We sell home-cleaning appliances through retail chains, and our customers live in flats with hard floors, low rugs and door sills.
We need a robot vacuum with two spinning mops, sold with its charging dock.

1. Volume is 300,000 sets a year. Works cost for robot and dock together should stay under 90 euros.
2. The robot is at most 400 mm across in any direction, soft bristles excepted, and passes under furniture with 110 mm of clearance.
3. Robot and dock together weigh no more than 5 kg.
4. The dock fits within 150 x 150 mm of floor and 110 mm of height. It runs on 100 to 240 V from a standard figure-eight cord (IEC 60320 C7) and recharges the robot within six hours.
5. The robot is rated at 14.4 V and 55 W, and cleans for at least 70 minutes at that power.
6. The fan reaches at least 5,000 Pa. The robot holds 350 ml of dust and 250 ml of water.
7. The mops turn at 150 rpm or more, each pressing on the floor with at least 2 N. On rugs they rise at least 6 mm.
8. It travels at 0.25 m/s or more and crosses door sills of 20 mm.
9. It picks up dirt along skirting boards, beyond its own edge.
10. It finds its way in the dark and stops at stairs. It notices furniture before pushing on it with more than 6 N.
11. The owner empties the dust, fills the water, and takes out the mops and the main brush without tools. The water container stays in when the robot is turned over.

The designer's answer:

I start with the loads. With water and dust the robot will weigh a little over 4 kg, so each drive wheel carries at most about 21 N. On hard floor the two mops drag with up to 7 N if each presses with 3.5 N. A rug costs perhaps 8 N. At 300,000 a year nearly every piece can be moulded, stamped or turned. The 90 euros rule out a self-emptying dock and a different motor for every job.

**Fitting air, water and mops into 80 mm**

Finding the way in the dark rules out a camera, so I buy a laser scanner. Its turret tops out at 97 mm over a deck at 80 mm. Two drive wheels sit on the centre line with a caster in front, which lets the robot turn on the spot. The roller lies just ahead of the wheels' axis, and the mops are at the rear, where they wipe what has been swept.

The mop drives and the fan have only the height between the chassis floor (z 20.4) and the tank's tray (z 61.6), which is 41 mm. A tank of that full height would need 61 cm² for 250 ml, exactly where the fan and mop drives stand. I make the tank a slab over them instead: about 255 cm² by 11 mm inside, or some 275 ml. The dust bin drops in between scanner and tank. Eight 18650 cells fit ahead of the roller as a pack of 135 x 38 x 38 mm, and 14.4 V x 5.2 Ah gives 75 Wh.

Water and mops sit behind the axle, so the nose could lift. A steel block of 90 x 25 x 24 mm over the caster weighs 0.41 kg and gives 0.52 N m against the water's 0.28 N m. It is dead weight, but cheaper than rearranging everything else.

**Wheels that must not hang**

The belly is 11 mm off the floor. On a 20 mm sill it is lifted at least 9 mm, and fixed wheels would spin in the air. Each wheel therefore hangs on a 60 mm arm, pivoted behind it, that swings 30 degrees and drops 30 mm. The gearbox is the arm, with the motor on its pivot. A long spring pulls with about 20 N on a 30 mm lever, which is 10 N at the tyre before the arm's own weight. A much stronger spring would lift the body, and the mops with it.

Three stages of 12 to 45 teeth give 52.7 to 1. The motor's 7 mN m becomes about 0.3 N m after losses, or 8.6 N at a 35 mm radius and 17 N for both wheels. That covers the mops' drag or the rug. The wheel's mid-plane lies 12 mm inboard of the middle of its inner bush, so that bush sees about 35 N, or 0.6 MPa over 6 x 10 mm.

**Mops that spin, press and rise**

An upright 370-size motor takes 33 mm of the 41, and two case walls leave about 4 mm for its 1.5 mm boss and a 5 mm pinion. I lay the motor flat and use a worm: 7,200 rpm over 40 is 180 rpm. The 10 mN m becomes about 0.2 N m at 50 per cent efficiency. A pad pressed with 3.5 N needs about 0.15 N m at a friction of 1. A ball bearing takes the worm's thrust.

Only the spindle, with its collar and disc, moves up and down, sliding in the wheel's hexagon, so motor, gears and seal stay put. A coil spring of 0.4 N/mm, squeezed 7.5 mm, presses with 3 N. A small gearmotor turns a crank of 4.25 mm throw under a collar. Its 8.5 mm stroke gives 7 mm of lift and leaves 1.5 mm for hollows in the floor. Lifting about 7 N takes 0.03 N m, against 0.08 N m rated. The crank stalls on a post at each end, and that homes it. A magnet holds each disc, so it pulls off by hand.

**Sweeping and air**

The roller rides on a deck with two arms pivoted 56 mm ahead of it, and floats up 5 degrees, or 5 mm. Its motor turns it at about 1,300 rpm through 10.3 to 1. A side brush at the right front reaches 12 mm past the bumper's side. Dirt goes through a soft bellows into the bin. Air leaves through a pleated filter, runs down under the bought fan and out through the rear wall on the left.

**Making it**

The body's covers and housings and the wheel arms are ABS with draft and walls of mostly 1.8 to 2.5 mm, because ABS is cheap and holds its size. The mop gearboxes are nylon. The roller's gear case is glass-filled nylon, since its motor runs hot against it. In the spur trains acetal gears run against nylon ones, except in the wheels' middle stage, where two of the same acetal cluster gears mesh. The axle is turned steel and the worm turned brass. The exhaust holes lie across the mould's pull, so they run parallel, not radially, and one slide makes them all. Wheels, roller and mops share one brushed motor frame, and wheels and roller share the same pinion and cluster gear.

Scanner, fan, pump, lift and side-brush gearmotors, battery, sensors and mains supply are bought. Six cliff sensors watch for stairs.

**Leads, tubes and order of assembly**

The main board lies over the battery, with sockets along its edges. Leads to the rear run through forks on the wheel hoods, and the water tubes stay behind the bin, away from the board. The side brush has a three-way plug so that the charge lead cannot be put into its 14.4 V socket.

The chassis is the base. Rear wall, caster, sensors and pump go on first, then mop drives, ducts, fan, wheels and board. The upper housing closes them in. Scanner, keys, bin, tank, lid and bumper follow, then brush deck, battery and bottom cover from below, and last the roller, its guard, the side brush and the mop discs. Changing the battery means taking off the side brush and undoing seven cover screws, which I accept for a part that lasts years.

**Check against the brief**

- Size: met. The bumper is 351 mm across, the longest line over a mop is 365 mm, and the height is 97 mm.
- Mass: met on estimate, 4.1 kg for both.
- Dock: met, 130 x 126 x 94 mm with a C8 inlet for the cord and a supply for 100 to 240 V. At 19.8 W and 90 per cent efficiency, charging takes 4.2 hours plus the final taper; to be tested.
- Running time: 75 Wh / 55 W is 82 minutes, met at that power. Every drive at its rating would draw 6.6 A, or 95 W, so the average in real cleaning is to be tested.
- Suction: the fan is rated at 6,000 Pa, met. What reaches the roller is to be tested.
- Dust: met, about 400 ml clear of the filter.
- Water: met, about 275 ml. The outlet draws from 1 mm above the floor, so up to 25 ml stays behind.
- Mops: 180 rpm and 7 mm of lift, met. The spring gives 3 N; I estimate 2.5 N with the tank nearly dry, to be tested.
- Speed: the motor could turn the 70 mm wheels at 106 rpm; held to 82 rpm, they give 0.3 m/s, met.
- Sills: missed for a square 20 mm edge. The bumper strip clears 15.8 mm, and the bottom cover's edge behind it only about 15 mm. Ramped or rounded sills are to be tested. Both edges and the chassis rim must rise above 20 mm, the cover's edge by more than 5 mm, and slope down to the belly. At a square edge each wheel also needs up to 21 N on a 32 mm lever, or about 0.67 N m, over twice its rated torque. By estimate the motors briefly give about 1 N m at their 1.2 A limit, but with both wheels at the edge friction alone would have to be about 2.1, so the tread's blocks must catch on it; the climb is then to be tested.
- Skirting boards: met for sweeping, on the right side only. Mopping is weaker: driving straight along a wall leaves a strip of about 45 mm, and the pads, which stand 17 mm past the rear wall, reach the skirting only as the tail swings.
- Dark and stairs: scanner and cliff sensors are provided; to be tested. The robot leaves its dock backwards, even when set there by hand, and sensors ahead of the axle alone would see a stair only once the wheels were over it. Two of the six therefore sit behind the wheels, 87.5 mm behind the axle, which leaves 0.29 s to stop at 0.3 m/s. They look down only 5 mm outside the mop pads, so whether fringe or spray misleads them is to be tested too.
- Bumper: two springs give 4.5 N at the full 4 mm of travel, within the limit for a slow push. At 0.3 m/s the robot carries about 0.18 J and the springs take only 0.014 J, so scanner and front sensor must slow it to about 0.08 m/s before it touches. That control is still to be worked out, and friction and impact are to be tested. The turret misses it: a furniture edge 90 to 97 mm up clears bumper and scanning beam, and the wheels push with 17 N. Its cap must be sprung and trip a switch below 6 N.
- Service without tools: met. The tank slides out once its latch is lifted, and the roller's guard opens with two finger latches.
- Turned over: the tank stays in, met. Two lips overlap it by 1.6 mm and the latch stops it sliding. The lid has no catch, so the bin should come out first.
- Cost: open, not costed. The shared motors and gears, the ABS mouldings and the plain dock serve it, but the set must be costed against the 90 euros before release.

One more weak spot: the tank's tray has openings for latch, lips and coupling, so a spill can reach the space below. Fan, mop drives and wheel motors lie there under voltage and could overheat when wet. I therefore buy them with varnished boards, and their terminals are covered with UV-cured acrylic resin once the leads are soldered on. Silicone would not do, because its vapour fouls the motors' brushes. A spill test is still to be passed.

**Nose and turret**

The model that follows still lacks the raised nose and the sprung turret cap. Both hold up its release for the brief, as do the costing and the control that slows the robot before it touches furniture, and the spill test holds it up for safety.

design.py (build123d, millimetres) builds the pieces and their assembly, and ends with product, the parts list, where each made piece names the folder of its shop programs. Its other words: bodies: what moves as one, the first standing still; joins: how the copies of a body hold; joints: a tree, each at 0 in the pose drawn; stops: copies that meet at the end of a range; couples: gears, screws, belts and cables; followers: pushed along until they touch; rolls: how it runs on the floor; springs: their two ends; cables: drawn only; order: each copy with the way it comes from, and how far; show: about six seconds of the product at work; along: threaded on before the wire is fixed; bends: pressed aside as the other moves; yearly: how many are made in a year; spec: the ratings, loads, sizes and flows of such a product; drives: what moves each axis; tools: tool points with their payload. Part 1 of 4:

FILE: design.py
"""Round robot vacuum with two spinning mops, parked at its charging dock. +y is forward, +x the robot's right."""
import functools
import math

from build123d import *


SIDES = (1, -1)  # right, left
CUT = Mode.SUBTRACT
DRAFT = 0.7  # degrees, on moulded walls that name no other
WALL = 2.4  # chassis and upper housing
SKIN = 2  # covers, hoods and ducts
THIN = 1.8  # gear cases


def polar(radius, angle, x=0, y=0):
    return x + radius * math.cos(math.radians(angle)), y + radius * math.sin(math.radians(angle))


def pairs(*points):
    """Each point on the right, then on the left."""
    return [(side * x, y) for x, y in points for side in SIDES]


# Thread-forming screws: pilot, clearance hole, boss
PILOT, CLEAR, BOSS = 2.3, 3.2, 6.4  # 2.9 mm
SMALL_PILOT, SMALL_CLEAR, SMALL_BOSS = 1.7, 2.4, 5  # 2.2 mm

# Heights
BELLY, COVER_T = 11, 2.2  # underside of the bottom cover, and its wall
FLOOR = 18  # underside of the chassis, lower edge of the side walls
INSIDE = FLOOR + WALL
TOWER_TOP = 53  # where chassis and upper housing meet
TRAY = 64  # the tank lies on it
DECK = 76  # top of the upper housing, floor of the groove round the lid
TOP = 80
HEIGHT = 97

# Body
BODY_R = 175
REAR_R, REAR_WALL, REAR_START = 172.5, 2.5, -15
INNER_REAR_R, REAR_LEAN = 169.2, 0.6  # the wall leans in toward its foot, for draft
LID_R, SEAM_Y, SEAM_GAP = 163.5, 56, 0.6
BUMPER_END, BUMPER_INNER_R, BUMPER_LIP_R, BUMPER_TRAVEL = -3, 172, 169.5, 4
BUMPER_FOOT = FLOOR - 0.2
FRONT_R = 166  # chassis rim and inner skirt, centred one bumper travel back
RAIL = 24  # the bumper's inner flange rides at this height
WINDOW_W, WINDOW_Z, WINDOW_H = 116, 49, 40
STRIP_SCREWS, SUNK_HEAD_D = [polar(170, 27 + 18 * k) for k in range(8)], 3.8  # ISO 7050 heads, sunk so that no sill catches them
PEGS, PEG_D = pairs((88, 127)), 4  # far apart in their slots, so that each side of the bumper gives alone
SPRING_X, SPRING_Z, SPRING_SEAT_Y, SPRING_PAD_Y = 74, 33, 134, 150  # bumper springs
BUMPER_SWITCHES, SWITCH_SHELF = pairs((SPRING_X, SPRING_SEAT_Y - 6)), 40
EDGE_SENSOR, EDGE_Z = (140, 49), 34

# Exhaust band: a honeycomb of seven rows; only the holes over the duct go through, the rest are dimples
VENT_D, VENT_ROWS, VENT_ROW_PITCH, VENT_Z, VENT_STEP, VENT_COLUMNS = 2.4, 7, 3.2, 39, 1.3, 71
VENT_OPEN, VENT_DIMPLE = (-122, -96), 1.2

# Turret and keys
TURRET_HOLE_R, CAP_R, CAP_DEPTH, HEAD_R = 40, 34, 6, 29.5
DISH_Y, DISH_HALF_W, DISH_HALF_L, DISH_DEPTH = 44, 45, 57, 0.7
POST_ANGLES, POST_W = (90, 210, 330), 6
SCANNER_SCREWS, SCANNER_SEAT = pairs((36, -27), (36, 27)), 70.8  # about the turret's axis
SCANNER_BAY = (51, 37)  # half sizes
KEY_Y, KEY_W, KEY_L, KEY_PITCH = 121, 19, 37, 17
KEY_PIVOT_Z, KEY_STUB_R, KEY_STUB_END, KEY_TRAVEL = 76.4, 1.5, 18, 0.5
KEY_BOARD_Z, KEY_BOARD_W, KEY_BOARD_L, KEY_BOARD_HOLES = 70, 30, 40, pairs((11, 0))
HINGE_X, HINGE_Y, HINGE_Z, HINGE_W, LID_OPEN = 76.5, 69, 75.5, 24, 92

# Tank and bin
TANK_HALF, TANK_FRONT, TANK_TOP, TANK_WALL = 129.5, -48.2, 77.8, 1.4
TRAY_HALF, NOTCH_Z = TANK_HALF + 0.5, TRAY - 0.1  # the tank's room in the upper housing and the rear wall
LIP_X, LIP_Y, LIP_PLAY, LIP_DRAFT = 127.8, (-90, -76), (0.4, 0.3), 3  # a lip on each side of the tray holds the tank down; play across and upward
REBATE_Z, REBATE_LEAD = DECK - WALL - LIP_PLAY[1], 0.8  # the tank's ledges that run under the lips
LATCH_HALF, LATCH_Y, LATCH_LIFT = 15, -154.5, 2
FILL, COUPLING, VALVE_Y, VALVE_Z = (-95, -85), (50, -57), -68, 69.5
COUPLING_D, COUPLING_FLAT = 7, 2.8
BIN_HALF, BIN_REAR, BIN_FRONT, BIN_TOP, BIN_WALL = 98, -45, 14, 77.4, 1.6
BIN_COLLAR, BIN_LEDGE = 2.4, 72.8  # the collar stands out by so much; the lid's gasket lies on its ledge
BIN_LID_END, BIN_GASKET = BIN_HALF + 0.5, (0.65, -2.6)  # the gasket's edges, from the tub's outline
BIN_HINGE, BIN_PIN_SEAT = (-43.7, 75.6), 1.46  # y, z; for knurled 1.5 mm pins
SLANT, WELL_SLANT = 35.2, 32.7  # from the roller's axis to the 45 degree inlet faces of the bin and its well
INLET_W, INLET_H, MOUTH_HALF, MOUTH_TOP, MOUTH_Y = 100, 11, 42, 60, -46.35
FILTER_Y, FILTER_T = -40.95, 9.5
BIN_CATCH_X, BIN_CATCH_SLOT, BIN_CATCH_Z, BIN_CATCH_BARB = 50, 28, 75.4, 0.5  # the bar over each slot in the collar springs aside
FLAP, FLAP_T = (-INLET_W / 2 - 3, INLET_W / 2 + 3, -7.5, 13.5), 0.5  # across and up the slope, from the inlet's middle

# Spur gears
MODULE, PINION_TEETH, WHEEL_TEETH, ROLLER_TEETH, SHIFT, BACKLASH = 0.7, 12, 45, 33, 0.3, 0.12
STAGE = MODULE * (PINION_TEETH + WHEEL_TEETH) / 2
ROLLER_STAGE = MODULE * (PINION_TEETH + ROLLER_TEETH) / 2
MOTOR_BOSS_R, SHAFT_D, SHAFT_FLAT = 3.25, 2, 0.7
GEAR_PIN_SEAT, GEAR_PIN_Z, GEAR_PIN_L, LONG_PIN_L = 1.98, 0.8, 18, 22
LONG_PIN_Z = GEAR_PIN_Z + GEAR_PIN_L - LONG_PIN_L
MOTOR_R, MOTOR_L, MOTOR_SHAFT, MOTOR_HOLES, MOTOR_TAP = 12.2, 30.8, 16, [(0, 8.5), (0, -8.5)], 3.8  # 370 frame, 2 x M3 at 17

# Drive wheels. An arm's own frame: x forward from the pivot, z outboard from the motor's face
WHEEL_R, WHEEL_W, TRACK, RIM_R, TREAD_BLOCKS = 35, 20, 235, 29, 18
ARM = 3 * STAGE
ARM_X, ARM_DEPTH, ARM_DROP = 128.3, 17.8, 30
ARM_SCREWS = [(-10.4, 0), (ARM + 14, 14), (ARM + 14, -14)]
WHEEL_MID = TRACK / 2 - ARM_X
CLUSTER_Z, OUTPUT_Z = (2.3, 7.3), 12.2
AXLE_D, AXLE_SEAT_D, AXLE_TIP_D, AXLE_ENDS, KNURL_GRIP = 6, 5, 4, (-19, -6, 6.2, 17.3, 20.3), 0.06
JOURNAL_R, TRUNNION_R, BUSH_Z = 14, 4, -4
LUG_R, LUG_LEAN, LUG_Z, ANCHOR_Y = 31, 15, 7.2, 30  # the spring's lug leans back, so that it keeps its lever as the wheel drops
LUG_FOOT_HALF, LUG_FOOT_R, LUG_NECK_R = 12.5, 8, 21  # its webs spread the spring's pull over the case's wall, and end under the hood's roof
LUG_EYE = polar(LUG_R, 90 + LUG_LEAN)
HOOK_Y, HOOK_Z = LUG_EYE[0] + 5.1 - ARM, WHEEL_R + LUG_EYE[1]
LOOM_X, LOOM_CLIPS = 146, (27, 2)  # forks on the hood that hold the loom
WELL = (104, 152.5, -77.5, 39.5)  # wheel housing: x from, to, y from, to
HOOD_ROOF, HOOD_SCREWS = 57, [(128, 44), (141, -82), (157, -42)]
DROP_SWITCH = (147, -36, 60)

# Caster, side brush
CASTER_Y, CASTER_R, CASTER_TRAIL, CASTER_ROOF, CASTER_BOSS = 135, 9, 5, 25.8, 37
CASTER_POCKET_R, BRUSH_HOLE_R = 17.5, 6.2
STEM_D, STEM_L, STEM_KNURL, STEM_FOOT = 4, 20, 5.5, 20.2
GRIP_RING, GRIP_Z, GRIP_GROOVE_W = (3.2, 0.8), CASTER_BOSS + 0.4, 1.4  # an O-ring over the boss keeps the caster in, and lets it pull out by hand
SKID = [(2.5, 4), (12.5, BELLY + 1)]  # y, z: the fork's cheeks lift the nose over an edge that the wheel cannot climb
BRUSH, BRUSH_R, BRUSH_ARMS = (108, 94), 80, (6, 126, 246)  # the tips stand 12 past the bumper's side
BRUSH_SCREWS, BRUSH_SEAT, BRUSH_BOX_R = [polar(20, a) for a in (100, 220, 340)], 27, 17

# Roller and its floating deck
ROLLER_Y, ROLLER_R, ROLLER_HALF, TUBE_D, TUBE_WALL = 28, 20, 77, 20, 2
SLEEVE_BORE = TUBE_D - 0.5  # stretched over the tube
CHAMBER_R, CHAMBER_LEFT, CHAMBER_RIGHT, GUARD_TOP = 21, -82, 89, 5
DECK_PIVOT_Y, DECK_PIVOT_Z, DECK_ARM_X, DECK_FLOAT = 84, 21, 76.2, (-0.7, 5)  # float in degrees
DECK_STUB_END, DECK_SADDLE_R, BEARING_Z = 81.6, 2.15, 1.5
GEAR_LINE, ROLLER_BOX_DEPTH = 35, 16.9  # the motor lies ahead of and above the roller
ROLLER_SPAN = STAGE + ROLLER_STAGE
ROLLER_BOX_SCREWS = [(8, 18.6), (8, -18.6), (ROLLER_SPAN + 8, 14.6)]
DECK_SCREWS = [(22, 45.5), (2.2, 12)]  # y, z; they hold the gear case to the deck
BAY = (103.2, -15.5, 72)  # opening for the deck: half width, y from, to
GUARD_FRONT = 61.4
GUARD_LATCH, GUARD_TOE, LATCH_ROOT_X = (40, -5.2), (30, 53.7), 20  # x, y of the face that carries the barb; where the latch's arm begins
GUARD_SLOTS = pairs((20, 2), (72, 2))
CATCHES = [(*GUARD_LATCH, 1), (*GUARD_TOE, -1)]  # with the way of the barb
LEDGE = 16

# Mops. A drive's own frame: z on the mop's axis, x along the motor
MOP_X, MOP_Y, HOLDER_R, PAD_R, PAD_T, MOP_LIFT = 66, -106, 62, 64, 5, 7
PAD_TUFTS, MOP_BOSS_D, TAPE_RADII = 72, 28, (44, 60)
PAD_HOLE = MOP_BOSS_D - 0.6
MOP_TURN, WORM_Z, WORM_MOTOR_X = -20, 35, 18
WORM_MODULE, WORM_D, WORM_WHEEL_TEETH, WORM_WHEEL_W = 0.8, 9.6, 40, 5
WORM_Y = (WORM_D + WORM_MODULE * WORM_WHEEL_TEETH) / 2
WORM_LEAD, WORM_TIP_D, WORM_ROOT_D = math.pi * WORM_MODULE, WORM_D + 2 * WORM_MODULE, WORM_D - 2.5 * WORM_MODULE
WORM_WHEEL_LEAD = math.pi * WORM_D * WORM_WHEEL_TEETH
WORM_GROOVE, WORM_NECK_D, WORM_SPIGOT_D, WORM_SCREW_Z = 0.55, 7, 3, 10  # groove: its width at the root
WORM_STEPS = (-11.6, -6, 6, 14)  # spigot, thread, neck
WORM_BEARING_D, WORM_BEARING_W, WORM_SHOULDER_D = 10, 4, 4.6  # ball bearing 623 on the spigot; the mops turn the way that pushes the worm against it
WORM_SHOULDER = WORM_STEPS[0] + WORM_BEARING_W
MOP_SCREWS, STRAP_SCREWS = [(-16.5, -16), (30, 3.2), (22, 38.4)], pairs((8.6, 34))
CASE_SCREWS, SPINDLE_AF = [(38.4, WORM_Y + s * 16.4) for s in SIDES], 8
MOTOR_PLATE = (27, 12, 1)  # keys the motor into both halves
SPINDLE_FOOT, SPINDLE_SHOULDER, MOP_SPRING_ROOF, SEAL_Z = 10.5, 24.5, 37, FLOOR + 0.3  # with the mop down
CRANK_Z, CRANK_THROW, LIFT_MOTOR_Y = 50.2, 4.25, 23  # the crank sinks 1.5 further than the floor lets the mop
COLLAR_Z = CRANK_Z + CRANK_THROW + 2 - MOP_LIFT
CRANK_FINGER, CRANK_FINGER_W = 9.6, 3  # it lands on a post at each end of the half turn
MOP_STEM_AF, MOP_STEM, MOP_STEM_HOLE = 6, (3.5, 20.5), (2.5, 3.5)  # the cross hole's size and height
NOZZLES = pairs((50, -72))

# Air, water and electrics
GASKET_RIM, GASKET_T, FAN_EYE_R, FAN_GASKET_R = 5, 3, 13, 19
FOAM_T, FOAM_FITTED = 1.5, 1  # thin gaskets, as cut and as squeezed
FAN_Y, FAN_R, FAN_Z, FAN_EARS, FAN_SEAT = -104, 36, 33, [(31, -31), (-31, 31)], 42
DUCT_SCREWS, DUCT_SEAT, EXHAUST_SCREWS = pairs((26, -86)), 28.5, [(-3, -148), (-88, -127.5)]
EXHAUST_FRONT, EXHAUST_TOP = -139, 53
PUMP_ANGLE, PUMP_RADIUS, TEE = -69, 155, (-16, -152, 57.5)
BATTERY_Y, BATTERY_L, BATTERY_W = 94.3, 135, 38  # 4S2P of 18650 cells, with their wrap and protection board
BATTERY_ROOF, BATTERY_PLUG_Y, BATTERY_PLUG_Z = BELLY + COVER_T + BATTERY_W + FOAM_FITTED, 98.5, 42
BATTERY_PAD = (-45, 45, -9, 9)
BOARD_Y, BOARD_Z, BOARD_W, BOARD_L, BOARD_T = 105, 56.2, 152, 60, 1.6
BOARD_HOLES, BOARD_CORNER = pairs((71, -26), (56, 20)), 2  # about the board's centre; no screw stands over the pack
SOCKETS = {  # the middle of each mouth, on the board's edge, and the way it faces
    **{name: (BOARD_W / 2, y, 0) for name, y in (("right wheel", -15), ("right mop", 1.5), ("battery", 19.5))},
    **{name: (-BOARD_W / 2, y, 180) for name, y in (("left wheel", -15), ("left mop", 1.5), ("fan", 19.5))},
    **{name: (x, BOARD_L / 2, 90) for name, x in (("side brush", 47), ("right sensors", 34), ("charge", 22), ("front sensor", 10), ("keys", -6), ("left sensors", -34), ("speaker", -47))},
    **{name: (x, -BOARD_L / 2, -90) for name, x in (("pump", 60), ("scanner", -44), ("roller", -60))},
}
WEIGHT_Y, WEIGHT_Z, WEIGHT_SIZE, WEIGHT_HOLES, WEIGHT_BORE, WEIGHT_TAP = 129, 29, (90, 25, 24), pairs((37, 6)), 10, 7
FRONT_SENSOR_SCREWS, FRONT_SENSOR_SEAT = pairs((36, 148)), 38
SPEAKER = (-110, 92)
HOUSING_TOWERS = [*pairs((112, 54), (102, -124)), (-56, -58), (14, -157)]
PANEL_TOWERS = pairs((137, 66), (86, 114))
HINGE_SCREWS, HINGE_SEAT = pairs((97, 61), (57.5, 61)), 70  # hold the front panel down on both sides of each hinge, where the open lid leans on it
REAR_LUG_ANGLES, REAR_LUG_R, REAR_LUG_Z = (-9, -39, -90, -141, -171), 163, 30

# Underside
COVER_R, COVER_REAR = 165, -38
COVER_SCREWS = [*pairs((28, WEIGHT_Y), (120, 68), (157, -16)), (-92, 79)]
CLIFF_SENSORS = [(52, 141, -20), (-52, 141, 20), (157, 15, 90), (-157, 15, 90), (133, -87.5, 90), (-133, -87.5, 90)]  # x, y, turn; the last two watch while it backs up
CARPET_SENSOR, CARPET_HOLE_R, CLIFF_WINDOW, CLIFF_TOP = (-82, 100), 7, (18, 6), 23.6
CONTACTS, CONTACT_W, CONTACT_T, CONTACT_BEND_R, CONTACT_TAB = pairs((41, 121)), 14, 0.4, 0.5, (5, 6)
CONTACT_PINS, CONTACT_PIN_D, CONTACT_PIN_SEAT = [(x, y + 5) for x, y in CONTACTS], 3, 24  # they press on the plates' tabs, so no lead ties the cover

# Dock
DOCK_W, DOCK_L, DOCK_H, DOCK_FRONT, DOCK_BACK, DOCK_CORNER = 130, 126, 94, 171, 227, 16
DOCK_BASE, DOCK_CAP, DOCK_WINDOW_END, DOCK_HOLLOW_R = 7, 3.5, 186, 177
DOCK_SCREWS, DOCK_FEET = pairs((56, 191), (52, 216)), pairs((44, 108), (28, 217))
SUPPLY_Y, SUPPLY_SCREWS = 210, pairs((42, 203))
SUPPLY_SEAT = 14
BEACON_Y, BEACON_Z, BEACON_W, BEACON_L, BEACON_HOLES = 215, 40, 90, 14, pairs((41, 0))  # over the supply
BEACON_PITCH, BAFFLE_Y = 7, (181, 215)  # two walls between the three lamps cut the beam into left, centre and right
BEACON_SOCKETS = [(-25.5, 3), (25.5, 3)]  # from the supply, to the contacts
LEAF_Y, LEAF_W, LEAF_T, LEAF_BEND_R, LEAF_HOLE = 166, 10, 0.4, 2, 4  # dock contacts
LEAF_LEGS, LEAF_BENDS = (24, 11.8, 10, 5), (15, -15, -25)


# ---------------------------------------------------------------- sketches and features

def rect(x0, x1, y0, y1, r=0):
    with BuildSketch() as s:
        with Locations(((x0 + x1) / 2, (y0 + y1) / 2)):
            RectangleRounded(abs(x1 - x0), abs(y1 - y0), r) if r else Rectangle(abs(x1 - x0), abs(y1 - y0))
    return s.sketch


def rects(points, w, l, r=0):
    """Rectangles about points (x, y) or (x, y, turn)."""
    with BuildSketch() as s:
        with Locations(*[Pos(p[0], p[1]) * Rot(0, 0, p[2] if len(p) > 2 else 0) for p in points]):
            RectangleRounded(w, l, r) if r else Rectangle(w, l)
    return s.sketch


def discs(points, d):
    with BuildSketch() as s:
        with Locations(*points):
            Circle(d / 2)
    return s.sketch


def disc(r, x=0, y=0):
    return discs([(x, y)], 2 * r)


def poly(*points):
    turning = sum(a[0] * b[1] - a[1] * b[0] for a, b in zip(points, points[1:] + points[:1]))
    with BuildSketch() as s:
        Polygon(*(points if turning > 0 else points[::-1]), align=None)
    return s.sketch


def hexagon(across_flats):
    with BuildSketch() as s:
        RegularPolygon(across_flats / 2, 6, major_radius=False)
    return s.sketch


def flatted(d, flat):
    """A D section: a circle with a flat on its +y side."""
    return disc(d / 2) & rect(-d, d, -d, flat)


def capsule(*circles):
    """The taut outline round a row of circles (x, r) on the x axis."""
    upper, lower = [], []
    for (x0, r0), (x1, r1) in zip(circles, circles[1:]):
        angle = math.degrees(math.acos((r0 - r1) / (x1 - x0)))
        upper += [polar(r0, angle, x0), polar(r1, angle, x1)]
        lower += [polar(r0, -angle, x0), polar(r1, -angle, x1)]
    with BuildSketch() as s:
        with BuildLine():
            for k in range(0, len(upper), 2):
                Line(upper[k], upper[k + 1])
                Line(lower[k], lower[k + 1])
                if k:
                    RadiusArc(upper[k - 1], upper[k], circles[k // 2][1])
                    RadiusArc(lower[k], lower[k - 1], circles[k // 2][1])
            ThreePointArc(upper[0], (circles[0][0] - circles[0][1], 0), lower[0])
            ThreePointArc(upper[-1], (circles[-1][0] + circles[-1][1], 0), lower[-1])
        make_face()
    return s.sketch


def moved(sketch, x=0, y=0, turn=0):
    return Pos(x, y) * Rot(0, 0, turn) * sketch


def behind(y):
    return rect(-300, 300, -300, y)


def ahead(y):
    return rect(-300, 300, y, 300)


@functools.cache
def teeth(count, shift=0.0, module=MODULE, hollow=0.0):
    """Involute teeth of 20 degrees, the first on +x; hollow rounds the root, so much deeper."""
    pitch = module * count / 2
    base, tip, root = pitch * math.cos(math.radians(20)), pitch + module * (1 + shift), pitch - module * (1.25 - shift)
    involute = lambda r: math.tan(math.acos(base / r)) - math.acos(base / r)
    thickness = module * (math.pi / 2 + 2 * shift * math.tan(math.radians(20))) - BACKLASH / 2
    half = lambda r: math.degrees(thickness / 2 / pitch + involute(pitch) - involute(max(r, base)))
    start = base if base > root + 0.1 else root
    flank = [start, (2 * start + tip) / 3, tip]
    step = 360 / count
    with BuildLine() as tooth:
        for way in (-1, 1):
            ThreePointArc(*[polar(r, way * half(r)) for r in flank])
            if root < start:
                Line(polar(root, way * half(root)), polar(start, way * half(start)))
        Line(polar(tip, -half(tip)), polar(tip, half(tip)))
        left, right = polar(root, half(root)), polar(root, step - half(root))
        ThreePointArc(left, polar(root - hollow, step / 2), right) if hollow else Line(left, right)
    return Sketch([Face(Wire([edge.moved(Rot(0, 0, step * k)) for k in range(count) for edge in tooth.edges()]))])


def extruded(sketch, z0, z1, draft=DRAFT, on=Plane.XY):
    """The sketch from z0 to z1 over a plane, narrowing toward z1 by the draft."""
    solids = []
    for face in sketch.faces():
        solid = Solid.extrude(face, (0, 0, z1 - z0))
        if draft:
            walls = [f for f in solid.faces() if f.bounding_box(optimal=False).size.Z > abs(z1 - z0) / 2]
            solid = solid.draft(walls, Plane((0, 0, 0), z_dir=(0, 0, z1 - z0)), draft)
        solids.append(solid.moved(on.location * Pos(0, 0, z0)))
    return solids


def pad(sketch, z0, z1, draft=DRAFT, on=Plane.XY):
    add(extruded(sketch, z0, z1, draft, on))


def pocket(sketch, z0, z1, draft=DRAFT, on=Plane.XY):
    add(extruded(sketch, z0, z1, draft, on), mode=CUT)


def plate(sketch, z0, z1, on=Plane.XY):
    pad(sketch, z0, z1, 0, on)


def pierce(sketch, z0, z1, on=Plane.XY):
    pocket(sketch, z0, z1, 0, on)


def turned(*profile, at=Location(), mode=Mode.ADD):
    """Revolves a profile of (r, z) about z."""
    add(Solid.revolve(Plane.XZ * poly(*profile).face(), 360, Axis.Z).moved(at), mode=mode)


def pilots(points, mouth, end, d=PILOT):
    """Cored holes for thread-forming screws, each with a lead-in; deep ones taper."""
    way, deep = math.copysign(1, end - mouth), abs(end - mouth) > 6.9
    add(extruded(discs(points, d + 0.1 * deep), mouth, end, 0.55 * deep) + extruded(discs(points, d + 0.7), mouth, mouth + 0.5 * way, 35.5), mode=CUT)


def lead_in(points, d, mouth, way):
    """A 45 degree chamfer at the mouth of holes that run that way along z."""
    pocket(discs(points, d + 0.7), mouth, mouth + 0.35 * way, 45)


def switch_fence(x, y, turn=0):
    """Two ribs beside a slot switch's tail, which keep it from turning under its screw."""
    return moved(rects(pairs((3.8, 0.2)), 1.4, 6.4), x, y, turn)


def bosses(points, z0, z1, d=BOSS, hole=PILOT, depth=None):
    """Screw bosses that stand on z0 and are open at z1."""
    pad(discs(points, d + 2 * abs(z1 - z0) * math.tan(math.radians(DRAFT))), z0, z1)
    pilots(points, z1, z0 if depth is None else z1 - math.copysign(depth, z1 - z0), hole)


def other_hand(piece, about):
    with BuildPart() as p:
        add(piece.mirror(about))
    return p.part


FRONTAL = Plane((0, 0, 0), x_dir=(-1, 0, 0), z_dir=(0, 1, 0))  # sketches in (-x, z), heights along +y
SLANTED = Plane((0, ROLLER_Y, ROLLER_R), x_dir=(1, 0, 0), z_dir=(0, -1, 1))  # heights from the roller toward the bin
DUCT_MOUTH = Pos(0, MOUTH_Y, INSIDE) * Rot(DRAFT, 0, 0) * FRONTAL.location  # leans as the bin's rear wall does
ARMS = {s: Plane((s * ARM_X, -ARM, WHEEL_R), x_dir=(0, 1, 0), z_dir=(s, 0, 0)).location for s in SIDES}
MOPS = {s: Pos(s * MOP_X, MOP_Y) * Rot(0, 0, 90 - s * (90 - MOP_TURN)) for s in SIDES}
ROLLER_BOX = Plane((CHAMBER_LEFT, *polar(ROLLER_SPAN, GEAR_LINE, ROLLER_Y, ROLLER_R)), x_dir=(0, *polar(-1, GEAR_LINE)), z_dir=(-1, 0, 0))
PUMP = Pos(*polar(PUMP_RADIUS, PUMP_ANGLE)) * Rot(0, 0, PUMP_ANGLE + 90)


def on_floor(place, points):
    """Where points of a module's own frame lie in the robot's plan."""
    return [tuple((place * Pos(x, y)).position)[:2] for x, y in points]


def handed(points, side):
    return [(x, side * y) for x, y in points]


# ---------------------------------------------------------------- body

def front_disc(r):
    """A circle that the bumper clears at the end of its travel."""
    return disc(r, 0, -BUMPER_TRAVEL)


def well_outline(inset=0, side=1):
    x0, x1, y0, y1 = WELL
    outboard = rect(side * (x0 + inset), side * (x1 - inset), y0 + inset, y1 - inset, 7 - inset)
    return outboard + rect(side * (x0 + inset), side * (x0 + 20), y0 + inset, y1 - inset, 3.5 - inset)


def arm_bearings(side):
    pierce(disc(JOURNAL_R + 0.1), -26, -21, Plane(ARMS[side]))
    pierce(disc(TRUNNION_R + 0.1), 21, 26, Plane(ARMS[side]))


def make_chassis():
    towers = HOUSING_TOWERS + PANEL_TOWERS
    board = [(x, BOARD_Y + y) for x, y in BOARD_HOLES]
    weight = [(x, WEIGHT_Y + y) for x, y in WEIGHT_HOLES]
    with BuildPart() as p:
        plate((front_disc(FRONT_R) & ahead(REAR_START)) + (disc(INNER_REAR_R) & behind(REAR_START)), FLOOR, INSIDE)
        pad((front_disc(FRONT_R - 0.2) - front_disc(FRONT_R - WALL)) & ahead(REAR_START + 1), INSIDE, RAIL - 0.2)
        # battery pocket, open below; a bay at its end passes the plug and takes the lead's slack
        x, y = BATTERY_L / 2 + 0.9, BATTERY_W / 2 + 0.9
        pad(rect(-x - WALL, x + WALL, BATTERY_Y - y - SKIN, BATTERY_Y + y + SKIN, 4), INSIDE, BATTERY_ROOF + THIN)
        bosses(board[:2], INSIDE, BOARD_Z, BOSS - 0.4, depth=8.6)
        pocket(rect(-x, x, BATTERY_Y - y, BATTERY_Y + y, 1.6), FLOOR, BATTERY_ROOF)
        pocket(rect(x - 4, x + 20, BATTERY_PLUG_Y - 7, BATTERY_PLUG_Y + 7, 2), FLOOR, BOARD_Z)
        # caster pocket and stem bearing
        pad(disc(CASTER_POCKET_R + WALL, 0, CASTER_Y), INSIDE, CASTER_ROOF + WALL)
        pocket(disc(CASTER_POCKET_R, 0, CASTER_Y), FLOOR, CASTER_ROOF)
        pad(disc(4.4, 0, CASTER_Y), CASTER_ROOF + WALL, CASTER_BOSS)
        pilots([(0, CASTER_Y)], CASTER_BOSS, CASTER_ROOF, STEM_D + 0.2)
        lead_in([(0, CASTER_Y)], STEM_D + 0.2, CASTER_ROOF, 1)
        # wheel wells, with the lower halves of the arms' bearings
        for side in SIDES:
            pad(well_outline(-0.2, side), INSIDE, WHEEL_R)
            pocket(well_outline(SKIN - 0.2, side), FLOOR, WHEEL_R)
            arm_bearings(side)
        bosses(pairs(*HOOD_SCREWS), INSIDE, WHEEL_R)
        # bay of the brush deck, and the cheeks that its stubs turn in
        pierce(rect(-BAY[0], BAY[0], BAY[1], BAY[2], 2), FLOOR, INSIDE)
        pad(rects(pairs((DECK_ARM_X + 3.2, DECK_PIVOT_Y)), WALL, 12), INSIDE, 26)
        pierce(rects(pairs((DECK_ARM_X, 80)), 3.8, 19), FLOOR, INSIDE)
        saddle = disc(DECK_SADDLE_R, DECK_PIVOT_Y, DECK_PIVOT_Z) + rect(DECK_PIVOT_Y - DECK_SADDLE_R, DECK_PIVOT_Y + DECK_SADDLE_R, 0, DECK_PIVOT_Z)
        for side in SIDES:
            pierce(saddle, side * DECK_ARM_X, side * (DECK_STUB_END + 0.4), Plane.YZ)
        # brackets for the bumper's springs and switches
        pad(rects(BUMPER_SWITCHES, 14, 12.3, 2), INSIDE, SWITCH_SHELF)
        pocket(rects(BUMPER_SWITCHES, 10, 8.3, 1), FLOOR, SWITCH_SHELF - WALL)
        pad(discs(BUMPER_SWITCHES, SMALL_BOSS - 0.4), SWITCH_SHELF - WALL, SWITCH_SHELF - 5.5)
        pad(rects(pairs((SPRING_X - 4.6, SPRING_SEAT_Y + 1), (SPRING_X + 4.6, SPRING_SEAT_Y + 1)), 1.8, 3), INSIDE, SPRING_Z + 3)
        for x, y in BUMPER_SWITCHES:
            plate(switch_fence(x, y), SWITCH_SHELF, SWITCH_SHELF + 1.5)
        pilots(BUMPER_SWITCHES, SWITCH_SHELF, SWITCH_SHELF - 5.5, SMALL_PILOT)
        pierce(rects([(x, y - BUMPER_TRAVEL / 2) for x, y in PEGS], PEG_D + 0.6, PEG_D + BUMPER_TRAVEL, 1.5), FLOOR, INSIDE)
        # screw wells for the upper housing and the front panel
        pad(discs(towers, 11.4), INSIDE, TOWER_TOP)
        pocket(discs(towers, 7.4), FLOOR, TOWER_TOP - WALL)
        pierce(discs(towers, CLEAR), FLOOR, TOWER_TOP)
        # bosses of the modules
        bosses([polar(REAR_LUG_R, a) for a in REAR_LUG_ANGLES], INSIDE, REAR_LUG_Z)
        bosses([xy for s in SIDES for xy in on_floor(MOPS[s], handed(MOP_SCREWS, s))], INSIDE, WORM_Z - SKIN)
        bosses([(x, FAN_Y + y) for x, y in FAN_EARS], INSIDE, FAN_SEAT)
        bosses(DUCT_SCREWS + EXHAUST_SCREWS + on_floor(PUMP, [(25, 0)]), INSIDE, DUCT_SEAT)
        bosses([(BRUSH[0] + x, BRUSH[1] + y) for x, y in BRUSH_SCREWS], INSIDE, BRUSH_SEAT, SMALL_BOSS, SMALL_PILOT)
        bosses(FRONT_SENSOR_SCREWS, INSIDE, FRONT_SENSOR_SEAT)
        pad(moved(rect(1.4, 3.6, -4.8, 4.8), *EDGE_SENSOR), INSIDE, EDGE_Z)  # its two horns keep the edge sensor from turning
        plate(moved(rects([(2.5, s * 3.85) for s in SIDES], 1.8, 1.5), *EDGE_SENSOR), EDGE_Z, EDGE_Z + 1.5)
        bosses([EDGE_SENSOR], INSIDE, EDGE_Z, SMALL_BOSS, SMALL_PILOT)
        pad(discs(CONTACT_PINS, BOSS), INSIDE, CONTACT_PIN_SEAT)
        pilots(CONTACT_PINS, CONTACT_PIN_SEAT, FLOOR, CONTACT_PIN_D - 0.09)
        bosses(board[2:], INSIDE, BOARD_Z, depth=9)
        pocket(discs(board[2:], 3.8), FLOOR, BOARD_Z - 11)
        pad(discs(weight, BOSS + 1) + discs(COVER_SCREWS[:2], BOSS + 0.2), INSIDE, WEIGHT_Z)
        pocket(discs(weight, CLEAR + 0.3), FLOOR, WEIGHT_Z)
        pad(discs(COVER_SCREWS[2:], BOSS), INSIDE, 27)
        pilots(COVER_SCREWS, FLOOR, 27)
        # seats of the pump, the fan's mouth and the speaker; nozzles with sockets for the water tubes
        pad(PUMP * rects([(-12, 0), (10, 0)], 1.8, 16), INSIDE, 25)
        pierce(disc(10, 0, INSIDE + 11), -20, 20, Plane(PUMP * Plane.YZ.location))
        pad(rect(-FAN_R, -10, EXHAUST_FRONT - SKIN, EXHAUST_FRONT), INSIDE, FAN_Z)
        pad(disc(15.6, *SPEAKER) - disc(14.1, *SPEAKER), INSIDE, 23)
        pad(discs(NOZZLES, 5.8), INSIDE, 28)
        pocket(discs(NOZZLES, 2.85), 28, 22)
        pad(rect(2.2 - MOUTH_HALF, MOUTH_HALF - 2.2, MOUTH_Y - 1.8, MOUTH_Y), INSIDE, INSIDE + GASKET_RIM)  # sill behind the filter gasket
        # floor ribs
        pad(rects(pairs((72, -51)), 44, 1.6) + rects(pairs((108, 62.5)), 1.6, 8) + rect(-1, 0.6, -160, -151) + rects(pairs((20, 120)), 1.6, 10), INSIDE, 24)
        # openings: mop spindles, side brush, sensors, sound, water
        pierce(discs(pairs((MOP_X, MOP_Y)), 23.2) + disc(BRUSH_HOLE_R, *BRUSH) + disc(CARPET_HOLE_R, *CARPET_SENSOR) + rects(CLIFF_SENSORS, *CLIFF_WINDOW, 1), FLOOR, INSIDE)
        pierce(discs([SPEAKER] + [polar(7, 60 * k, *SPEAKER) for k in range(6)], 3), FLOOR, INSIDE)
        pierce(discs(NOZZLES, 1.5), FLOOR, 22)
    return p.part


def make_bottom_cover():
    rim = FLOOR - 2.4
    with BuildPart() as p:
        turned((0, BELLY), (146, BELLY), (156, rim - COVER_T), (COVER_R - 4, rim - COVER_T), (COVER_R, rim - 0.6), (COVER_R, rim), (155.7, rim),
               (145.7, BELLY + COVER_T), (0, BELLY + COVER_T), at=Pos(0, -BUMPER_TRAVEL) * Rot(0, 0, -90))
        pierce(behind(COVER_REAR), 0, FLOOR)
        pad(rect(-106, 106, COVER_REAR, COVER_REAR + 1.8), BELLY + COVER_T, FLOOR)
        # screw pads
        pad(discs(COVER_SCREWS, 9.6), rim - COVER_T, FLOOR)
        plate(discs(COVER_SCREWS[:4] + COVER_SCREWS[6:], 9.6), BELLY + 1, rim - COVER_T)
        pocket(discs(COVER_SCREWS, 6.4), BELLY, FLOOR - COVER_T)
        pierce(discs(COVER_SCREWS, CLEAR), BELLY, FLOOR)
        # rests for the deck's arms, keepers for its stubs, fence of the battery
        pad(rects(pairs((DECK_ARM_X, 66)), 6, 1.8), BELLY + COVER_T, 15.76)
        pad(rects(pairs((DECK_ARM_X + 3.6, DECK_PIVOT_Y)), 2.4, 3.6), BELLY + COVER_T, DECK_PIVOT_Z - DECK_SADDLE_R)
        pad(rects([(0, BATTERY_Y + s * (BATTERY_W / 2 + 1.2)) for s in SIDES], 60, 1.6) + rects(pairs((BATTERY_L / 2 + 1.2, BATTERY_Y)), 1.6, 24), BELLY + COVER_T, FLOOR)
        # openings: roller, wheels, caster, side brush, sensors, sound, contact tabs
        pierce(rect(-BAY[0], BAY[0], BAY[1], GUARD_FRONT + 2.6, 3) + rects(pairs((128.8, -8)), 43.6, 84, 3), 0, FLOOR)
        pierce(disc(CASTER_POCKET_R, 0, CASTER_Y) + disc(BRUSH_HOLE_R, *BRUSH) + disc(CARPET_HOLE_R, *CARPET_SENSOR) + rects(CLIFF_SENSORS, *CLIFF_WINDOW, 2.5), 0, FLOOR)
        pierce(rects([(SPEAKER[0] + 5 * k, SPEAKER[1]) for k in (-1, 0, 1)], 2, 14, 0.9), 0, FLOOR)
        tab = CONTACT_W / 2 + CONTACT_BEND_R + CONTACT_T / 2
        pierce(rects([(x, y + s * tab) for x, y in CONTACTS for s in SIDES], CONTACT_TAB[0] + 0.3, 1.4), 0, FLOOR)
    return p.part


def bin_outline(grow, corner=None):
    return rect(-BIN_HALF - grow, BIN_HALF + grow, BIN_REAR - grow, BIN_FRONT + grow, corner or 3 + grow)


def bin_room(grow, slant=SLANT):
    """The bin's outside, grown by so much: a drafted tub whose lower front edge is cut off at 45 degrees."""
    with BuildPart() as p:
        pad(bin_outline(grow), BIN_TOP, INSIDE - min(grow, 0))
        pierce(rect(-150, 150, -60, 60), slant - grow, 0, SLANTED)
    return p.part


def tray_lips(grow=0):
    return rects(pairs(((LIP_X + TRAY_HALF) / 2, sum(LIP_Y) / 2)), TRAY_HALF - LIP_X + 2 * grow, LIP_Y[1] - LIP_Y[0] + 2 * grow)


def under_lips(foot):
    # Windows in the tray's floor, for the steel that forms the lips' undersides
    return extruded(tray_lips((DECK - WALL - foot) * math.tan(math.radians(LIP_DRAFT))), foot, DECK - WALL, LIP_DRAFT)


def make_upper_housing():
    under, x, y = DECK - WALL, *SCANNER_BAY
    scanner = [(u, SEAM_Y + v) for u, v in SCANNER_SCREWS]
    keys = [(u, KEY_Y + v) for u, v in KEY_BOARD_HOLES]
    recess, step, notches = BIN_HALF + BIN_COLLAR + 0.5, BIN_LEDGE - 2, pairs((BIN_HALF + 8.5, -36))
    with BuildPart() as p:
        plate((disc(169.7, 0, -2.2) & ahead(REAR_START + 1)) + (disc(INNER_REAR_R + 0.3) & behind(REAR_START + 1)), under, DECK)
        # inner skirt behind the bumper, notched for sensors, springs and switches
        pad((front_disc(FRONT_R + 0.2) - front_disc(FRONT_R - WALL - 0.2)) & ahead(REAR_START - 4), under, RAIL + 3.6)
        pocket(rect(-30, 30, 150, 170) + rect(145, 170, EDGE_SENSOR[1] - 8, EDGE_SENSOR[1] + 8) + rects(pairs((SPRING_X, 146)), 18, 24), RAIL, 54, 3)
        # tray of the tank, with its two lips, the latch's slot and the coupling's seat
        pad(disc(INNER_REAR_R + 0.3) & rect(-TRAY_HALF - WALL, TRAY_HALF + WALL, -200, BIN_REAR - 1), under, TRAY - WALL)
        pocket(rect(-TRAY_HALF, TRAY_HALF, -200, TANK_FRONT + 0.4), DECK, TRAY)
        plate(tray_lips(), under, DECK)
        add(under_lips(TRAY - WALL), mode=CUT)
        pierce(rect(-6.5, 6.5, LATCH_Y - 2.2, LATCH_Y + 2.5) + moved(flatted(COUPLING_D + 0.1, COUPLING_FLAT + 0.05), *COUPLING), TRAY - WALL, TRAY)
        # well of the bin, with the inlet and the notch to the fan
        add(bin_room(0.3 + WALL, WELL_SLANT + 0.5) & extruded(disc(200), INSIDE + 0.2, under, 0)[0])
        pad(rect(-recess - 2.2, recess + 2.2, BIN_REAR - 2, BIN_FRONT + 5.4, 4.6), under, step - 2.2)
        pad(rects(notches, 26.4, 22.4, 6), under, 64.8)
        add(bin_room(0.5, WELL_SLANT + 0.5), mode=CUT)
        pierce(bellows_ring(2), WELL_SLANT - 3.5, WELL_SLANT + 0.5, SLANTED)
        pocket(rect(-MOUTH_HALF - 2.5, MOUTH_HALF + 2.5, BIN_REAR - 5, BIN_REAR + 2), INSIDE, MOUTH_TOP + 0.3, 3)
        # bays of the scanner and the key board
        pad(rect(-x - WALL, x + WALL, SEAM_Y - y - WALL, SEAM_Y + y + WALL, 8) + rect(-x - WALL, x + WALL, BIN_FRONT + 1.5, SEAM_Y), under, TRAY - SKIN)
        pocket(rect(-x, x, SEAM_Y - y, SEAM_Y + y, 5.6) + rect(-x, x, BIN_FRONT + 0.3 + WALL, SEAM_Y, 1), DECK, TRAY)
        bosses(scanner, TRAY, SCANNER_SEAT, depth=8)
        # room for the bin's collar, a finger notch under each end of it, and two ribs that keep the bin against its gasket
        pocket(rect(-recess, recess, BIN_REAR - 3.5, BIN_FRONT + 3.2, 2.4), DECK, step)
        pocket(rects(notches, 22, 18, 3.8), DECK, 67)
        pad(rects(pairs((70, BIN_FRONT + 0.65)), 3, 1.7), 51.2, step)
        pad(rect(-18.4, 18.4, KEY_Y - 23.4, KEY_Y + 31.4, 4), under, KEY_BOARD_Z - 4)
        pocket(rect(-16, 16, KEY_Y - 21, KEY_Y + 29, 1.6), DECK, KEY_BOARD_Z - 1.6)
        pad(discs(keys, SMALL_BOSS), KEY_BOARD_Z - 4, KEY_BOARD_Z - 5.5)
        bosses(keys, KEY_BOARD_Z - 1.6, KEY_BOARD_Z, SMALL_BOSS, SMALL_PILOT, 5.5)
        pierce(disc(KEY_STUB_R + 0.1, KEY_Y, KEY_PIVOT_Z), -KEY_STUB_END - 0.1, KEY_STUB_END + 0.1, Plane.YZ)
        pierce(rect(-50, -38, SEAM_Y - 8, SEAM_Y + 16, 3), TRAY - WALL, TRAY)
        pierce(rect(-5, 5, KEY_Y + 21, KEY_Y + 28, 2), KEY_BOARD_Z - 4, KEY_BOARD_Z)
        # sockets of the lid's hinges, and cups for the screws beside them
        pad(rects(pairs((HINGE_X, HINGE_Y)), HINGE_W + 12, 7, 1), under, HINGE_Z - 3.6)
        pad(discs(HINGE_SCREWS, 11.4), under, HINGE_SEAT - WALL)
        pierce(rects(pairs((HINGE_X, HINGE_Y - 12)), HINGE_W + 0.6, 32), 60, DECK)
        for side in SIDES:
            pierce(disc(2.1, HINGE_Y, HINGE_Z) + rect(HINGE_Y - 2.1, HINGE_Y + 2.1, HINGE_Z, TOP), side * HINGE_X - HINGE_W / 2 - 4.3, side * HINGE_X + HINGE_W / 2 + 4.3, Plane.YZ)
        pocket(discs(HINGE_SCREWS, BOSS + 0.8), DECK, HINGE_SEAT)
        pierce(discs(HINGE_SCREWS, CLEAR), HINGE_SEAT - WALL, HINGE_SEAT)
        # bosses that meet the chassis
        bosses(HOUSING_TOWERS[:2], under, TOWER_TOP)
        bosses(HOUSING_TOWERS[2:], TRAY - WALL, TOWER_TOP)
        pierce(discs(PANEL_TOWERS, BOSS + 1), under, DECK)
    return p.part


def under_lugs():
    # Shallow grooves below the rear wall's lugs, for the steel that forms their undersides
    return [extruded(moved(rect(REAR_LUG_R - 5, REAR_R - REAR_WALL - 0.15, -4.6, 4.6), turn=a), FLOOR, REAR_LUG_Z)[0] for a in REAR_LUG_ANGLES]


def tank_notch():
    return extruded(rect(-TRAY_HALF, TRAY_HALF, -200, -60), TOP, NOTCH_Z)


def before_rear_wall():
    return extruded(ahead(REAR_START - 0.3), FLOOR, TOP, 0.55)


def make_plain_rear_wall():
    lean, inner = REAR_LEAN, REAR_R - REAR_WALL
    with BuildPart() as p:
        turned((inner - lean, FLOOR), (REAR_R - lean - 0.5, FLOOR), (REAR_R - lean, FLOOR + 0.5), (REAR_R, TOP - 0.6), (REAR_R - 0.6, TOP), (inner, TOP), at=Rot(0, 0, 90))
        add(before_rear_wall(), mode=CUT)
        add(tank_notch(), mode=CUT)
        for angle in REAR_LUG_ANGLES:
            plate(moved(rect(REAR_LUG_R - 4, inner + 0.5, -4, 4, 1), turn=angle), REAR_LUG_Z, REAR_LUG_Z + SKIN)
        add(under_lugs(), mode=CUT)
        pierce(discs([polar(REAR_LUG_R, a) for a in REAR_LUG_ANGLES], CLEAR), REAR_LUG_Z, REAR_LUG_Z + SKIN)
    return p.part


def make_rear_wall():
    vents, cell = [], hexagon(VENT_D).face()
    for row in range(VENT_ROWS):
        z, stagger = VENT_Z + (row - VENT_ROWS // 2) * VENT_ROW_PITCH, row % 2
        count = VENT_COLUMNS - stagger - 2 * (row in (0, VENT_ROWS - 1))
        r = REAR_R - REAR_LEAN * (TOP - z) / (TOP - FLOOR)
        for k in range(count):
            angle = -90 + (k - (count - 1) / 2) * VENT_STEP
            x, y = polar(r + 0.2, angle)
            depth = 2 * REAR_WALL if VENT_OPEN[0] < angle < VENT_OPEN[1] else VENT_DIMPLE
            mouth = Plane((x, y, z), x_dir=(0, 0, 1), z_dir=(-x, -y, 0)) * cell
            vents.append(Solid.extrude(mouth, (0, -depth * r / y, 0)))  # all along the one slide, not radial
    with BuildPart() as p:
        add(make_plain_rear_wall())
        add(vents, mode=CUT)
    return p.part


def window_outline(grow=0):
    return rect(-WINDOW_W / 2 - grow, WINDOW_W / 2 + grow, WINDOW_Z - WINDOW_H / 2 - grow, WINDOW_Z + WINDOW_H / 2 + grow, 7 + grow)


def edge_window_outline(grow=0):
    return rect(EDGE_SENSOR[1] - 5 - grow, EDGE_SENSOR[1] + 9 + grow, EDGE_Z + 2 - grow, EDGE_Z + 10 + grow, 3 + grow)


BUMPER_PROFILE = [(BODY_R - 1.3, BUMPER_FOOT), (BODY_R + 0.5, 19.6), (BODY_R + 0.5, 21.8), (BODY_R - 0.4, 26), (BODY_R - 0.95, TOP - 1.4), (BODY_R - 2.4, TOP)]

def make_bumper():
    with BuildPart() as p:
        turned(*BUMPER_PROFILE, (BUMPER_LIP_R, TOP), (BUMPER_LIP_R, TOP - 2), (BUMPER_INNER_R, TOP - 2.8), (BUMPER_INNER_R, RAIL), (BUMPER_INNER_R + 0.6, BUMPER_FOOT), at=Rot(0, 0, -90))
        # inner flange that rides on the chassis rim, and the strip's bosses under it
        flange = disc(BUMPER_INNER_R + 0.5) - disc(162.5, 0, -2.5) - rects(pairs((SPRING_X + 3, SPRING_SEAT_Y + 4)), 12, 6, 1) - disc(BRUSH_BOX_R + 0.5, BRUSH[0], BRUSH[1] + BUMPER_TRAVEL)
        wedge = extruded(poly((-10, RAIL), (180, RAIL), (180, RAIL + 3.2), (-10, RAIL + 1.4)), -200, 200, 0, Plane.YZ)[0]  # draft for the slide
        add(extruded(flange, RAIL, RAIL + 5, 0)[0] & wedge)
        pierce(behind(BUMPER_END), 0, TOP)
        pad(discs(STRIP_SCREWS, SMALL_BOSS + 0.6), RAIL, BUMPER_FOOT)
        pilots(STRIP_SCREWS, BUMPER_FOOT, RAIL + 0.5, SMALL_PILOT)
        # spring seats with their pegs, and the vanes of the switches
        room = extruded(disc(BUMPER_INNER_R + 0.6), RAIL, TOP, 0)[0]
        seats = extruded(rects(pairs((SPRING_X, SPRING_Z)), 8, 2) + rects(pairs((SPRING_X, SPRING_Z)), 2, 8), 160, SPRING_PAD_Y, on=FRONTAL)
        vanes = extruded(rects(pairs((SPRING_X, SWITCH_SHELF + 3)), 2, 6), 160, SPRING_SEAT_Y + 8, on=FRONTAL)
        add([s & room for s in seats + vanes])
        pad(rects(pairs((SPRING_X, SPRING_Z)), 5.2, 1.6) + rects(pairs((SPRING_X, SPRING_Z)), 1.6, 5.2), SPRING_PAD_Y, SPRING_PAD_Y - 7, on=FRONTAL)
        pierce(window_outline(), 150, 180, FRONTAL)
        pierce(edge_window_outline(), 155, 180, Plane.YZ)
    return p.part


def make_bumper_window():
    with BuildPart() as p:
        turned((BUMPER_INNER_R - 0.1, RAIL), (BODY_R - 0.6, RAIL), (BODY_R - 1.1, TOP), (BUMPER_INNER_R - 0.1, TOP), at=Rot(0, 0, -90))
        add(extruded(window_outline(-0.15), 150, 180, 0, FRONTAL), mode=Mode.INTERSECT)
        frame = extruded(window_outline(1.7) - window_outline(-1.6), 150, 180, 0, FRONTAL)[0]
        add(frame & extruded(moved(disc(BUMPER_INNER_R) - disc(BUMPER_INNER_R - 1.5), turn=-90), RAIL, TOP, 0)[0])
    return p.part


def make_bumper_strip():
    top = BUMPER_FOOT
    with BuildPart() as p:
        tabs = [(*polar(5, angle, x, y), angle) for x, y in PEGS for angle in [math.degrees(math.atan2(y, x))]]
        # its bevel goes on from the bumper's, and leads a sill under the nose
        turned((163.6, top - SKIN), (BODY_R - 2.8, top - SKIN), (BODY_R - 1.3, top - 0.5), (BODY_R - 1.3, top), (163.6, top), at=Rot(0, 0, -90))
        pierce(behind(BUMPER_END), 0, top)
        plate(rects(tabs, 19, 12, 3), top - SKIN, top)
        pad(discs(PEGS, PEG_D), top, INSIDE + 1)
        pierce(discs(STRIP_SCREWS, SMALL_CLEAR), top - SKIN, top)
        pocket(discs(STRIP_SCREWS, SUNK_HEAD_D + 0.2), top - SKIN, top - 1, 45)
    return p.part


def top_disc():
    """Lid and front panel as one: a disc with a bright edge, a rim below, and an oval recess round the turret's opening."""
    with BuildPart() as p:
        turned((0, TOP - SKIN), (LID_R - 1.8, TOP - SKIN), (LID_R - 1.7, DECK), (LID_R, DECK), (LID_R, TOP - 0.9), (LID_R - 0.9, TOP), (0, TOP))
        with BuildSketch(Plane.XY.offset(TOP)):
            with Locations((0, DISH_Y)):
                Ellipse(DISH_HALF_W, DISH_HALF_L)
        extrude(amount=-DISH_DEPTH, mode=CUT)
        pierce(disc(TURRET_HOLE_R, 0, SEAM_Y), DECK, TOP + 1)
    return p.part


def make_lid():
    with BuildPart() as p:
        add(top_disc())
        pierce(ahead(SEAM_Y - SEAM_GAP / 2), DECK, TOP + 1)
        pierce(ahead(SEAM_Y - 8) + rect(-TANK_HALF - 2, TANK_HALF + 2, -200, -60), DECK, TOP - SKIN)
        # fences that place the hinges, and ribs over the deck
        pad(rects(pairs(*[(HINGE_X + s * (HINGE_W / 2 + 0.8), 43) for s in SIDES]), 1.2, 12) + rects(pairs((108, 0), (128, 0), (148, 0)), 1.2, 80), TOP - SKIN, DECK + 0.4)
    return p.part


def make_front_panel():
    with BuildPart() as p:
        add(top_disc())
        pierce(behind(SEAM_Y + SEAM_GAP / 2), DECK, TOP + 1)
        pierce(key_outline(0.3), DECK, TOP)
        bosses(PANEL_TOWERS, TOP - SKIN, TOWER_TOP, BOSS - 0.4)
        bosses(HINGE_SCREWS, TOP - SKIN, HINGE_SEAT, BOSS - 0.4)
        pad(rects(pairs(*[(HINGE_X + s * (HINGE_W / 2 + 2.4), HINGE_Y) for s in SIDES]), 1.4, 6), TOP - SKIN, HINGE_Z + 2.1)  # hinge keepers
        pad(rects(pairs((30, 125), (58, 112), (104, 88)), 1.2, 44) + rects([(0, SEAM_Y + TURRET_HOLE_R + 2.5)], 80, 1.2), TOP - SKIN, DECK)  # ribs
    return p.part


def make_lid_hinge():
    # A swan neck about its stubs, sketched in (y, z)
    foot = TOP - SKIN - HINGE_Z
    with BuildPart() as p:
        neck = (disc(17.8) - disc(13.8)) & rect(-20, 2, -20, foot)
        section = neck + rect(-2, 2, -15, 0) + disc(2.15) + poly((-33, foot), (-33, foot - 1.8), (-27, foot - 1.8), (-15, foot - 4), (-15, foot))
        plate(rect(-33, -14.2, foot - 0.9, foot), -2.9, 2.9)
        for side in SIDES:
            pad(section, 0, side * HINGE_W / 2, 1)
            pad(disc(2), side * HINGE_W / 2, side * (HINGE_W / 2 + 4))
    return p.part


def key_outline(grow=0):
    return rect(-KEY_W / 2 - grow, KEY_W / 2 + grow, KEY_Y - KEY_L / 2 - grow, KEY_Y + KEY_L / 2 + grow, KEY_W / 2 + grow - 0.01)


SWITCH_TOP = KEY_BOARD_Z + BOARD_T + 4.3
KEYS = [(0, KEY_Y + s * KEY_PITCH / 2) for s in SIDES]


def make_key_cap():
    """It rocks on two stubs under the front panel; each end has a peg for its switch, between two stops."""
    with BuildPart() as p:
        pad(key_outline(), KEY_PIVOT_Z, TOP)
        for side in SIDES:
            plate(disc(KEY_STUB_R, KEY_Y, KEY_PIVOT_Z), side * (KEY_W / 2 - 1.4), side * KEY_STUB_END, Plane.YZ)
        pocket(key_outline(-1.4), KEY_PIVOT_Z, TOP - 1.4)
        pad(discs(KEYS, 1.6), TOP - 1.4, SWITCH_TOP)
        pad(discs([(s * 2.6, y) for _, y in KEYS for s in SIDES], 1.2), TOP - 1.4, SWITCH_TOP - 0.9 + KEY_TRAVEL + 0.02)
    return p.part


def make_turret_cap():
    seat, x, y = SCANNER_SEAT + SKIN, *SCANNER_BAY
    brim = HEIGHT - CAP_DEPTH
    with BuildPart() as p:
        plate(rect(-x + 0.5, x - 0.5, -y + 0.5, y - 0.5, 5.2) - disc(CAP_R + 0.3), seat, seat + SKIN)
        turned((CAP_R + 0.3, seat + 1), (CAP_R + 2.2, seat + 1), (CAP_R + 2.1, TOP), (CAP_R + 1.6, TOP + 0.5), (CAP_R + 0.2, TOP + 0.5))
        turned((0, HEIGHT - SKIN), (CAP_R - 2.2, HEIGHT - SKIN), (CAP_R - 2.1, brim), (CAP_R, brim), (CAP_R - 0.1, HEIGHT - 0.9), (CAP_R - 1, HEIGHT), (0, HEIGHT))
        post = poly((CAP_R - 1.9, TOP - 2), (CAP_R + 1, TOP - 2), (CAP_R + 1, TOP), (CAP_R + 0.2, TOP + 0.5), (CAP_R, brim), (CAP_R - 2.1, brim))
        drum = Solid.revolve(Plane.XZ * post.face(), 360, Axis.Z)
        add([drum & sector for sector in extruded(rects([(*polar(CAP_R, a), a) for a in POST_ANGLES], 10, POST_W), brim + 1, TOP - 3)])
        pierce(discs(SCANNER_SCREWS, CLEAR), seat, seat + SKIN)
        pierce(discs(SCANNER_SCREWS, 6.2), seat + SKIN - 0.5, seat + SKIN)
    return p.part


# ---------------------------------------------------------------- tank, bin and air path

def tank_outline(inset=0, latch=True):
    outline = disc(REAR_R - inset) & rect(-TANK_HALF + inset, TANK_HALF - inset, -200, TANK_FRONT - inset)
    outline -= rect(COUPLING[0] - 7 - inset, COUPLING[0] + 7 + inset, VALVE_Y - inset, 0)
    return outline - rect(-LATCH_HALF - 0.2 - inset, LATCH_HALF + 0.2 + inset, -200, (LATCH_Y + 6 if latch else -LID_R) + inset)


def bevel_rim():
    """Leaves the rim that continues the rear wall's, and takes its outer edge off."""
    pierce(disc(REAR_R - REAR_WALL), TANK_TOP, TOP)
    turned((REAR_R - 1.5, TOP + 0.1), (REAR_R + 0.4, TOP - 5), (REAR_R + 0.4, TOP + 0.1), at=Rot(0, 0, 90), mode=CUT)


TANK_POSTS = pairs((30, -90), (90, -115)) + [(0, -125)]  # carry the roof


def pick_up(grow):
    return rect(COUPLING[0] - 4.5 - grow, COUPLING[0] + 4.5 + grow, VALVE_Y - 9 - grow, VALVE_Y - 0.7)


def tank_rebates(grow=0):
    return [rect(side * (LIP_X - LIP_PLAY[0] - grow), side * REAR_R, LIP_Y[0] - 1 - grow, 0) for side in SIDES]


def make_tank_shell():
    low, roof = TRAY + TANK_WALL, TANK_TOP - TANK_WALL
    with BuildPart() as p:
        pad(tank_outline(), low, TOP)
        bevel_rim()
        plate(rect(-LATCH_HALF - 1, LATCH_HALF + 1, -LID_R, LATCH_Y + 7), roof, TANK_TOP)
        pocket(tank_outline(TANK_WALL), low, roof)
        pad(discs(TANK_POSTS, 2.6), roof, low)
        # a rebate along each side, with a lead-in, slides under the tray's lip
        lead = poly((TANK_FRONT, REBATE_Z), (TANK_FRONT - 2 * REBATE_LEAD, REBATE_Z), (TANK_FRONT, REBATE_Z - REBATE_LEAD))
        for side, rebate, backing in zip(SIDES, tank_rebates(), tank_rebates(TANK_WALL)):
            pad(backing & tank_outline(TANK_WALL / 2), roof, REBATE_Z - TANK_WALL)
            pocket(rebate, TANK_TOP, REBATE_Z)
            pierce(lead, side * (LIP_X - LIP_PLAY[0] + 0.1), side * TANK_HALF, Plane.YZ)
        # sunk filler, and the outlet under a hood that draws from 1 mm above the floor
        pad(pick_up(1.7) - pick_up(0), roof, low + 1)
        plate(disc(12.4, *FILL), roof - TANK_WALL, roof)
        pierce(disc(11, *FILL), roof, TANK_TOP)
        pierce(disc(7, *FILL), low, TANK_TOP)
        pierce(disc(3, -COUPLING[0], VALVE_Z), VALVE_Y - 3, VALVE_Y + 1, FRONTAL)
    return p.part


def make_tank_floor():
    with BuildPart() as p:
        plate(tank_outline(latch=False), TRAY, TRAY + TANK_WALL)
        plate(tank_outline(TANK_WALL + 0.05) - tank_outline(TANK_WALL + 1.35), TRAY + TANK_WALL, TRAY + TANK_WALL + 0.8)  # tongue of the weld
        pierce(rect(-6.2, 6.2, LATCH_Y - 2.2, LATCH_Y + 2.2), TRAY, TRAY + TANK_WALL)
    return p.part


def finger_recess():
    return rect(-LATCH_HALF + 2.5, LATCH_HALF - 2.5, TRAY + 2.5, TOP - 3, 2)


def make_tank_latch():
    low, back = TRAY + TANK_WALL, -LID_R - 0.3
    with BuildPart() as p:
        pad(disc(REAR_R) & rect(-LATCH_HALF, LATCH_HALF, -200, back), TRAY, TOP)
        bevel_rim()
        pocket(rect(-LATCH_HALF + 1.8, LATCH_HALF - 1.8, -REAR_R + 3.3, back - 1.7), TRAY, TANK_TOP - 1.8)
        pierce(finger_recess(), -REAR_R - 1, -REAR_R + 1.7, FRONTAL)
        # tail with the spring's peg and the ramped tooth
        plate(rect(-LATCH_HALF + 0.1, LATCH_HALF - 0.1, back - 1, LATCH_Y + 5.7), low, low + SKIN)
        pad(disc(1.6, 0, LATCH_Y), low + SKIN, TANK_TOP - TANK_WALL - LATCH_LIFT)
        plate(poly((LATCH_Y - 2, low), (LATCH_Y + 2, low), (LATCH_Y + 2, TRAY), (LATCH_Y - 1, TRAY - 1.7), (LATCH_Y - 2, TRAY - 1.7)), -6, 6, Plane.YZ)
    return p.part
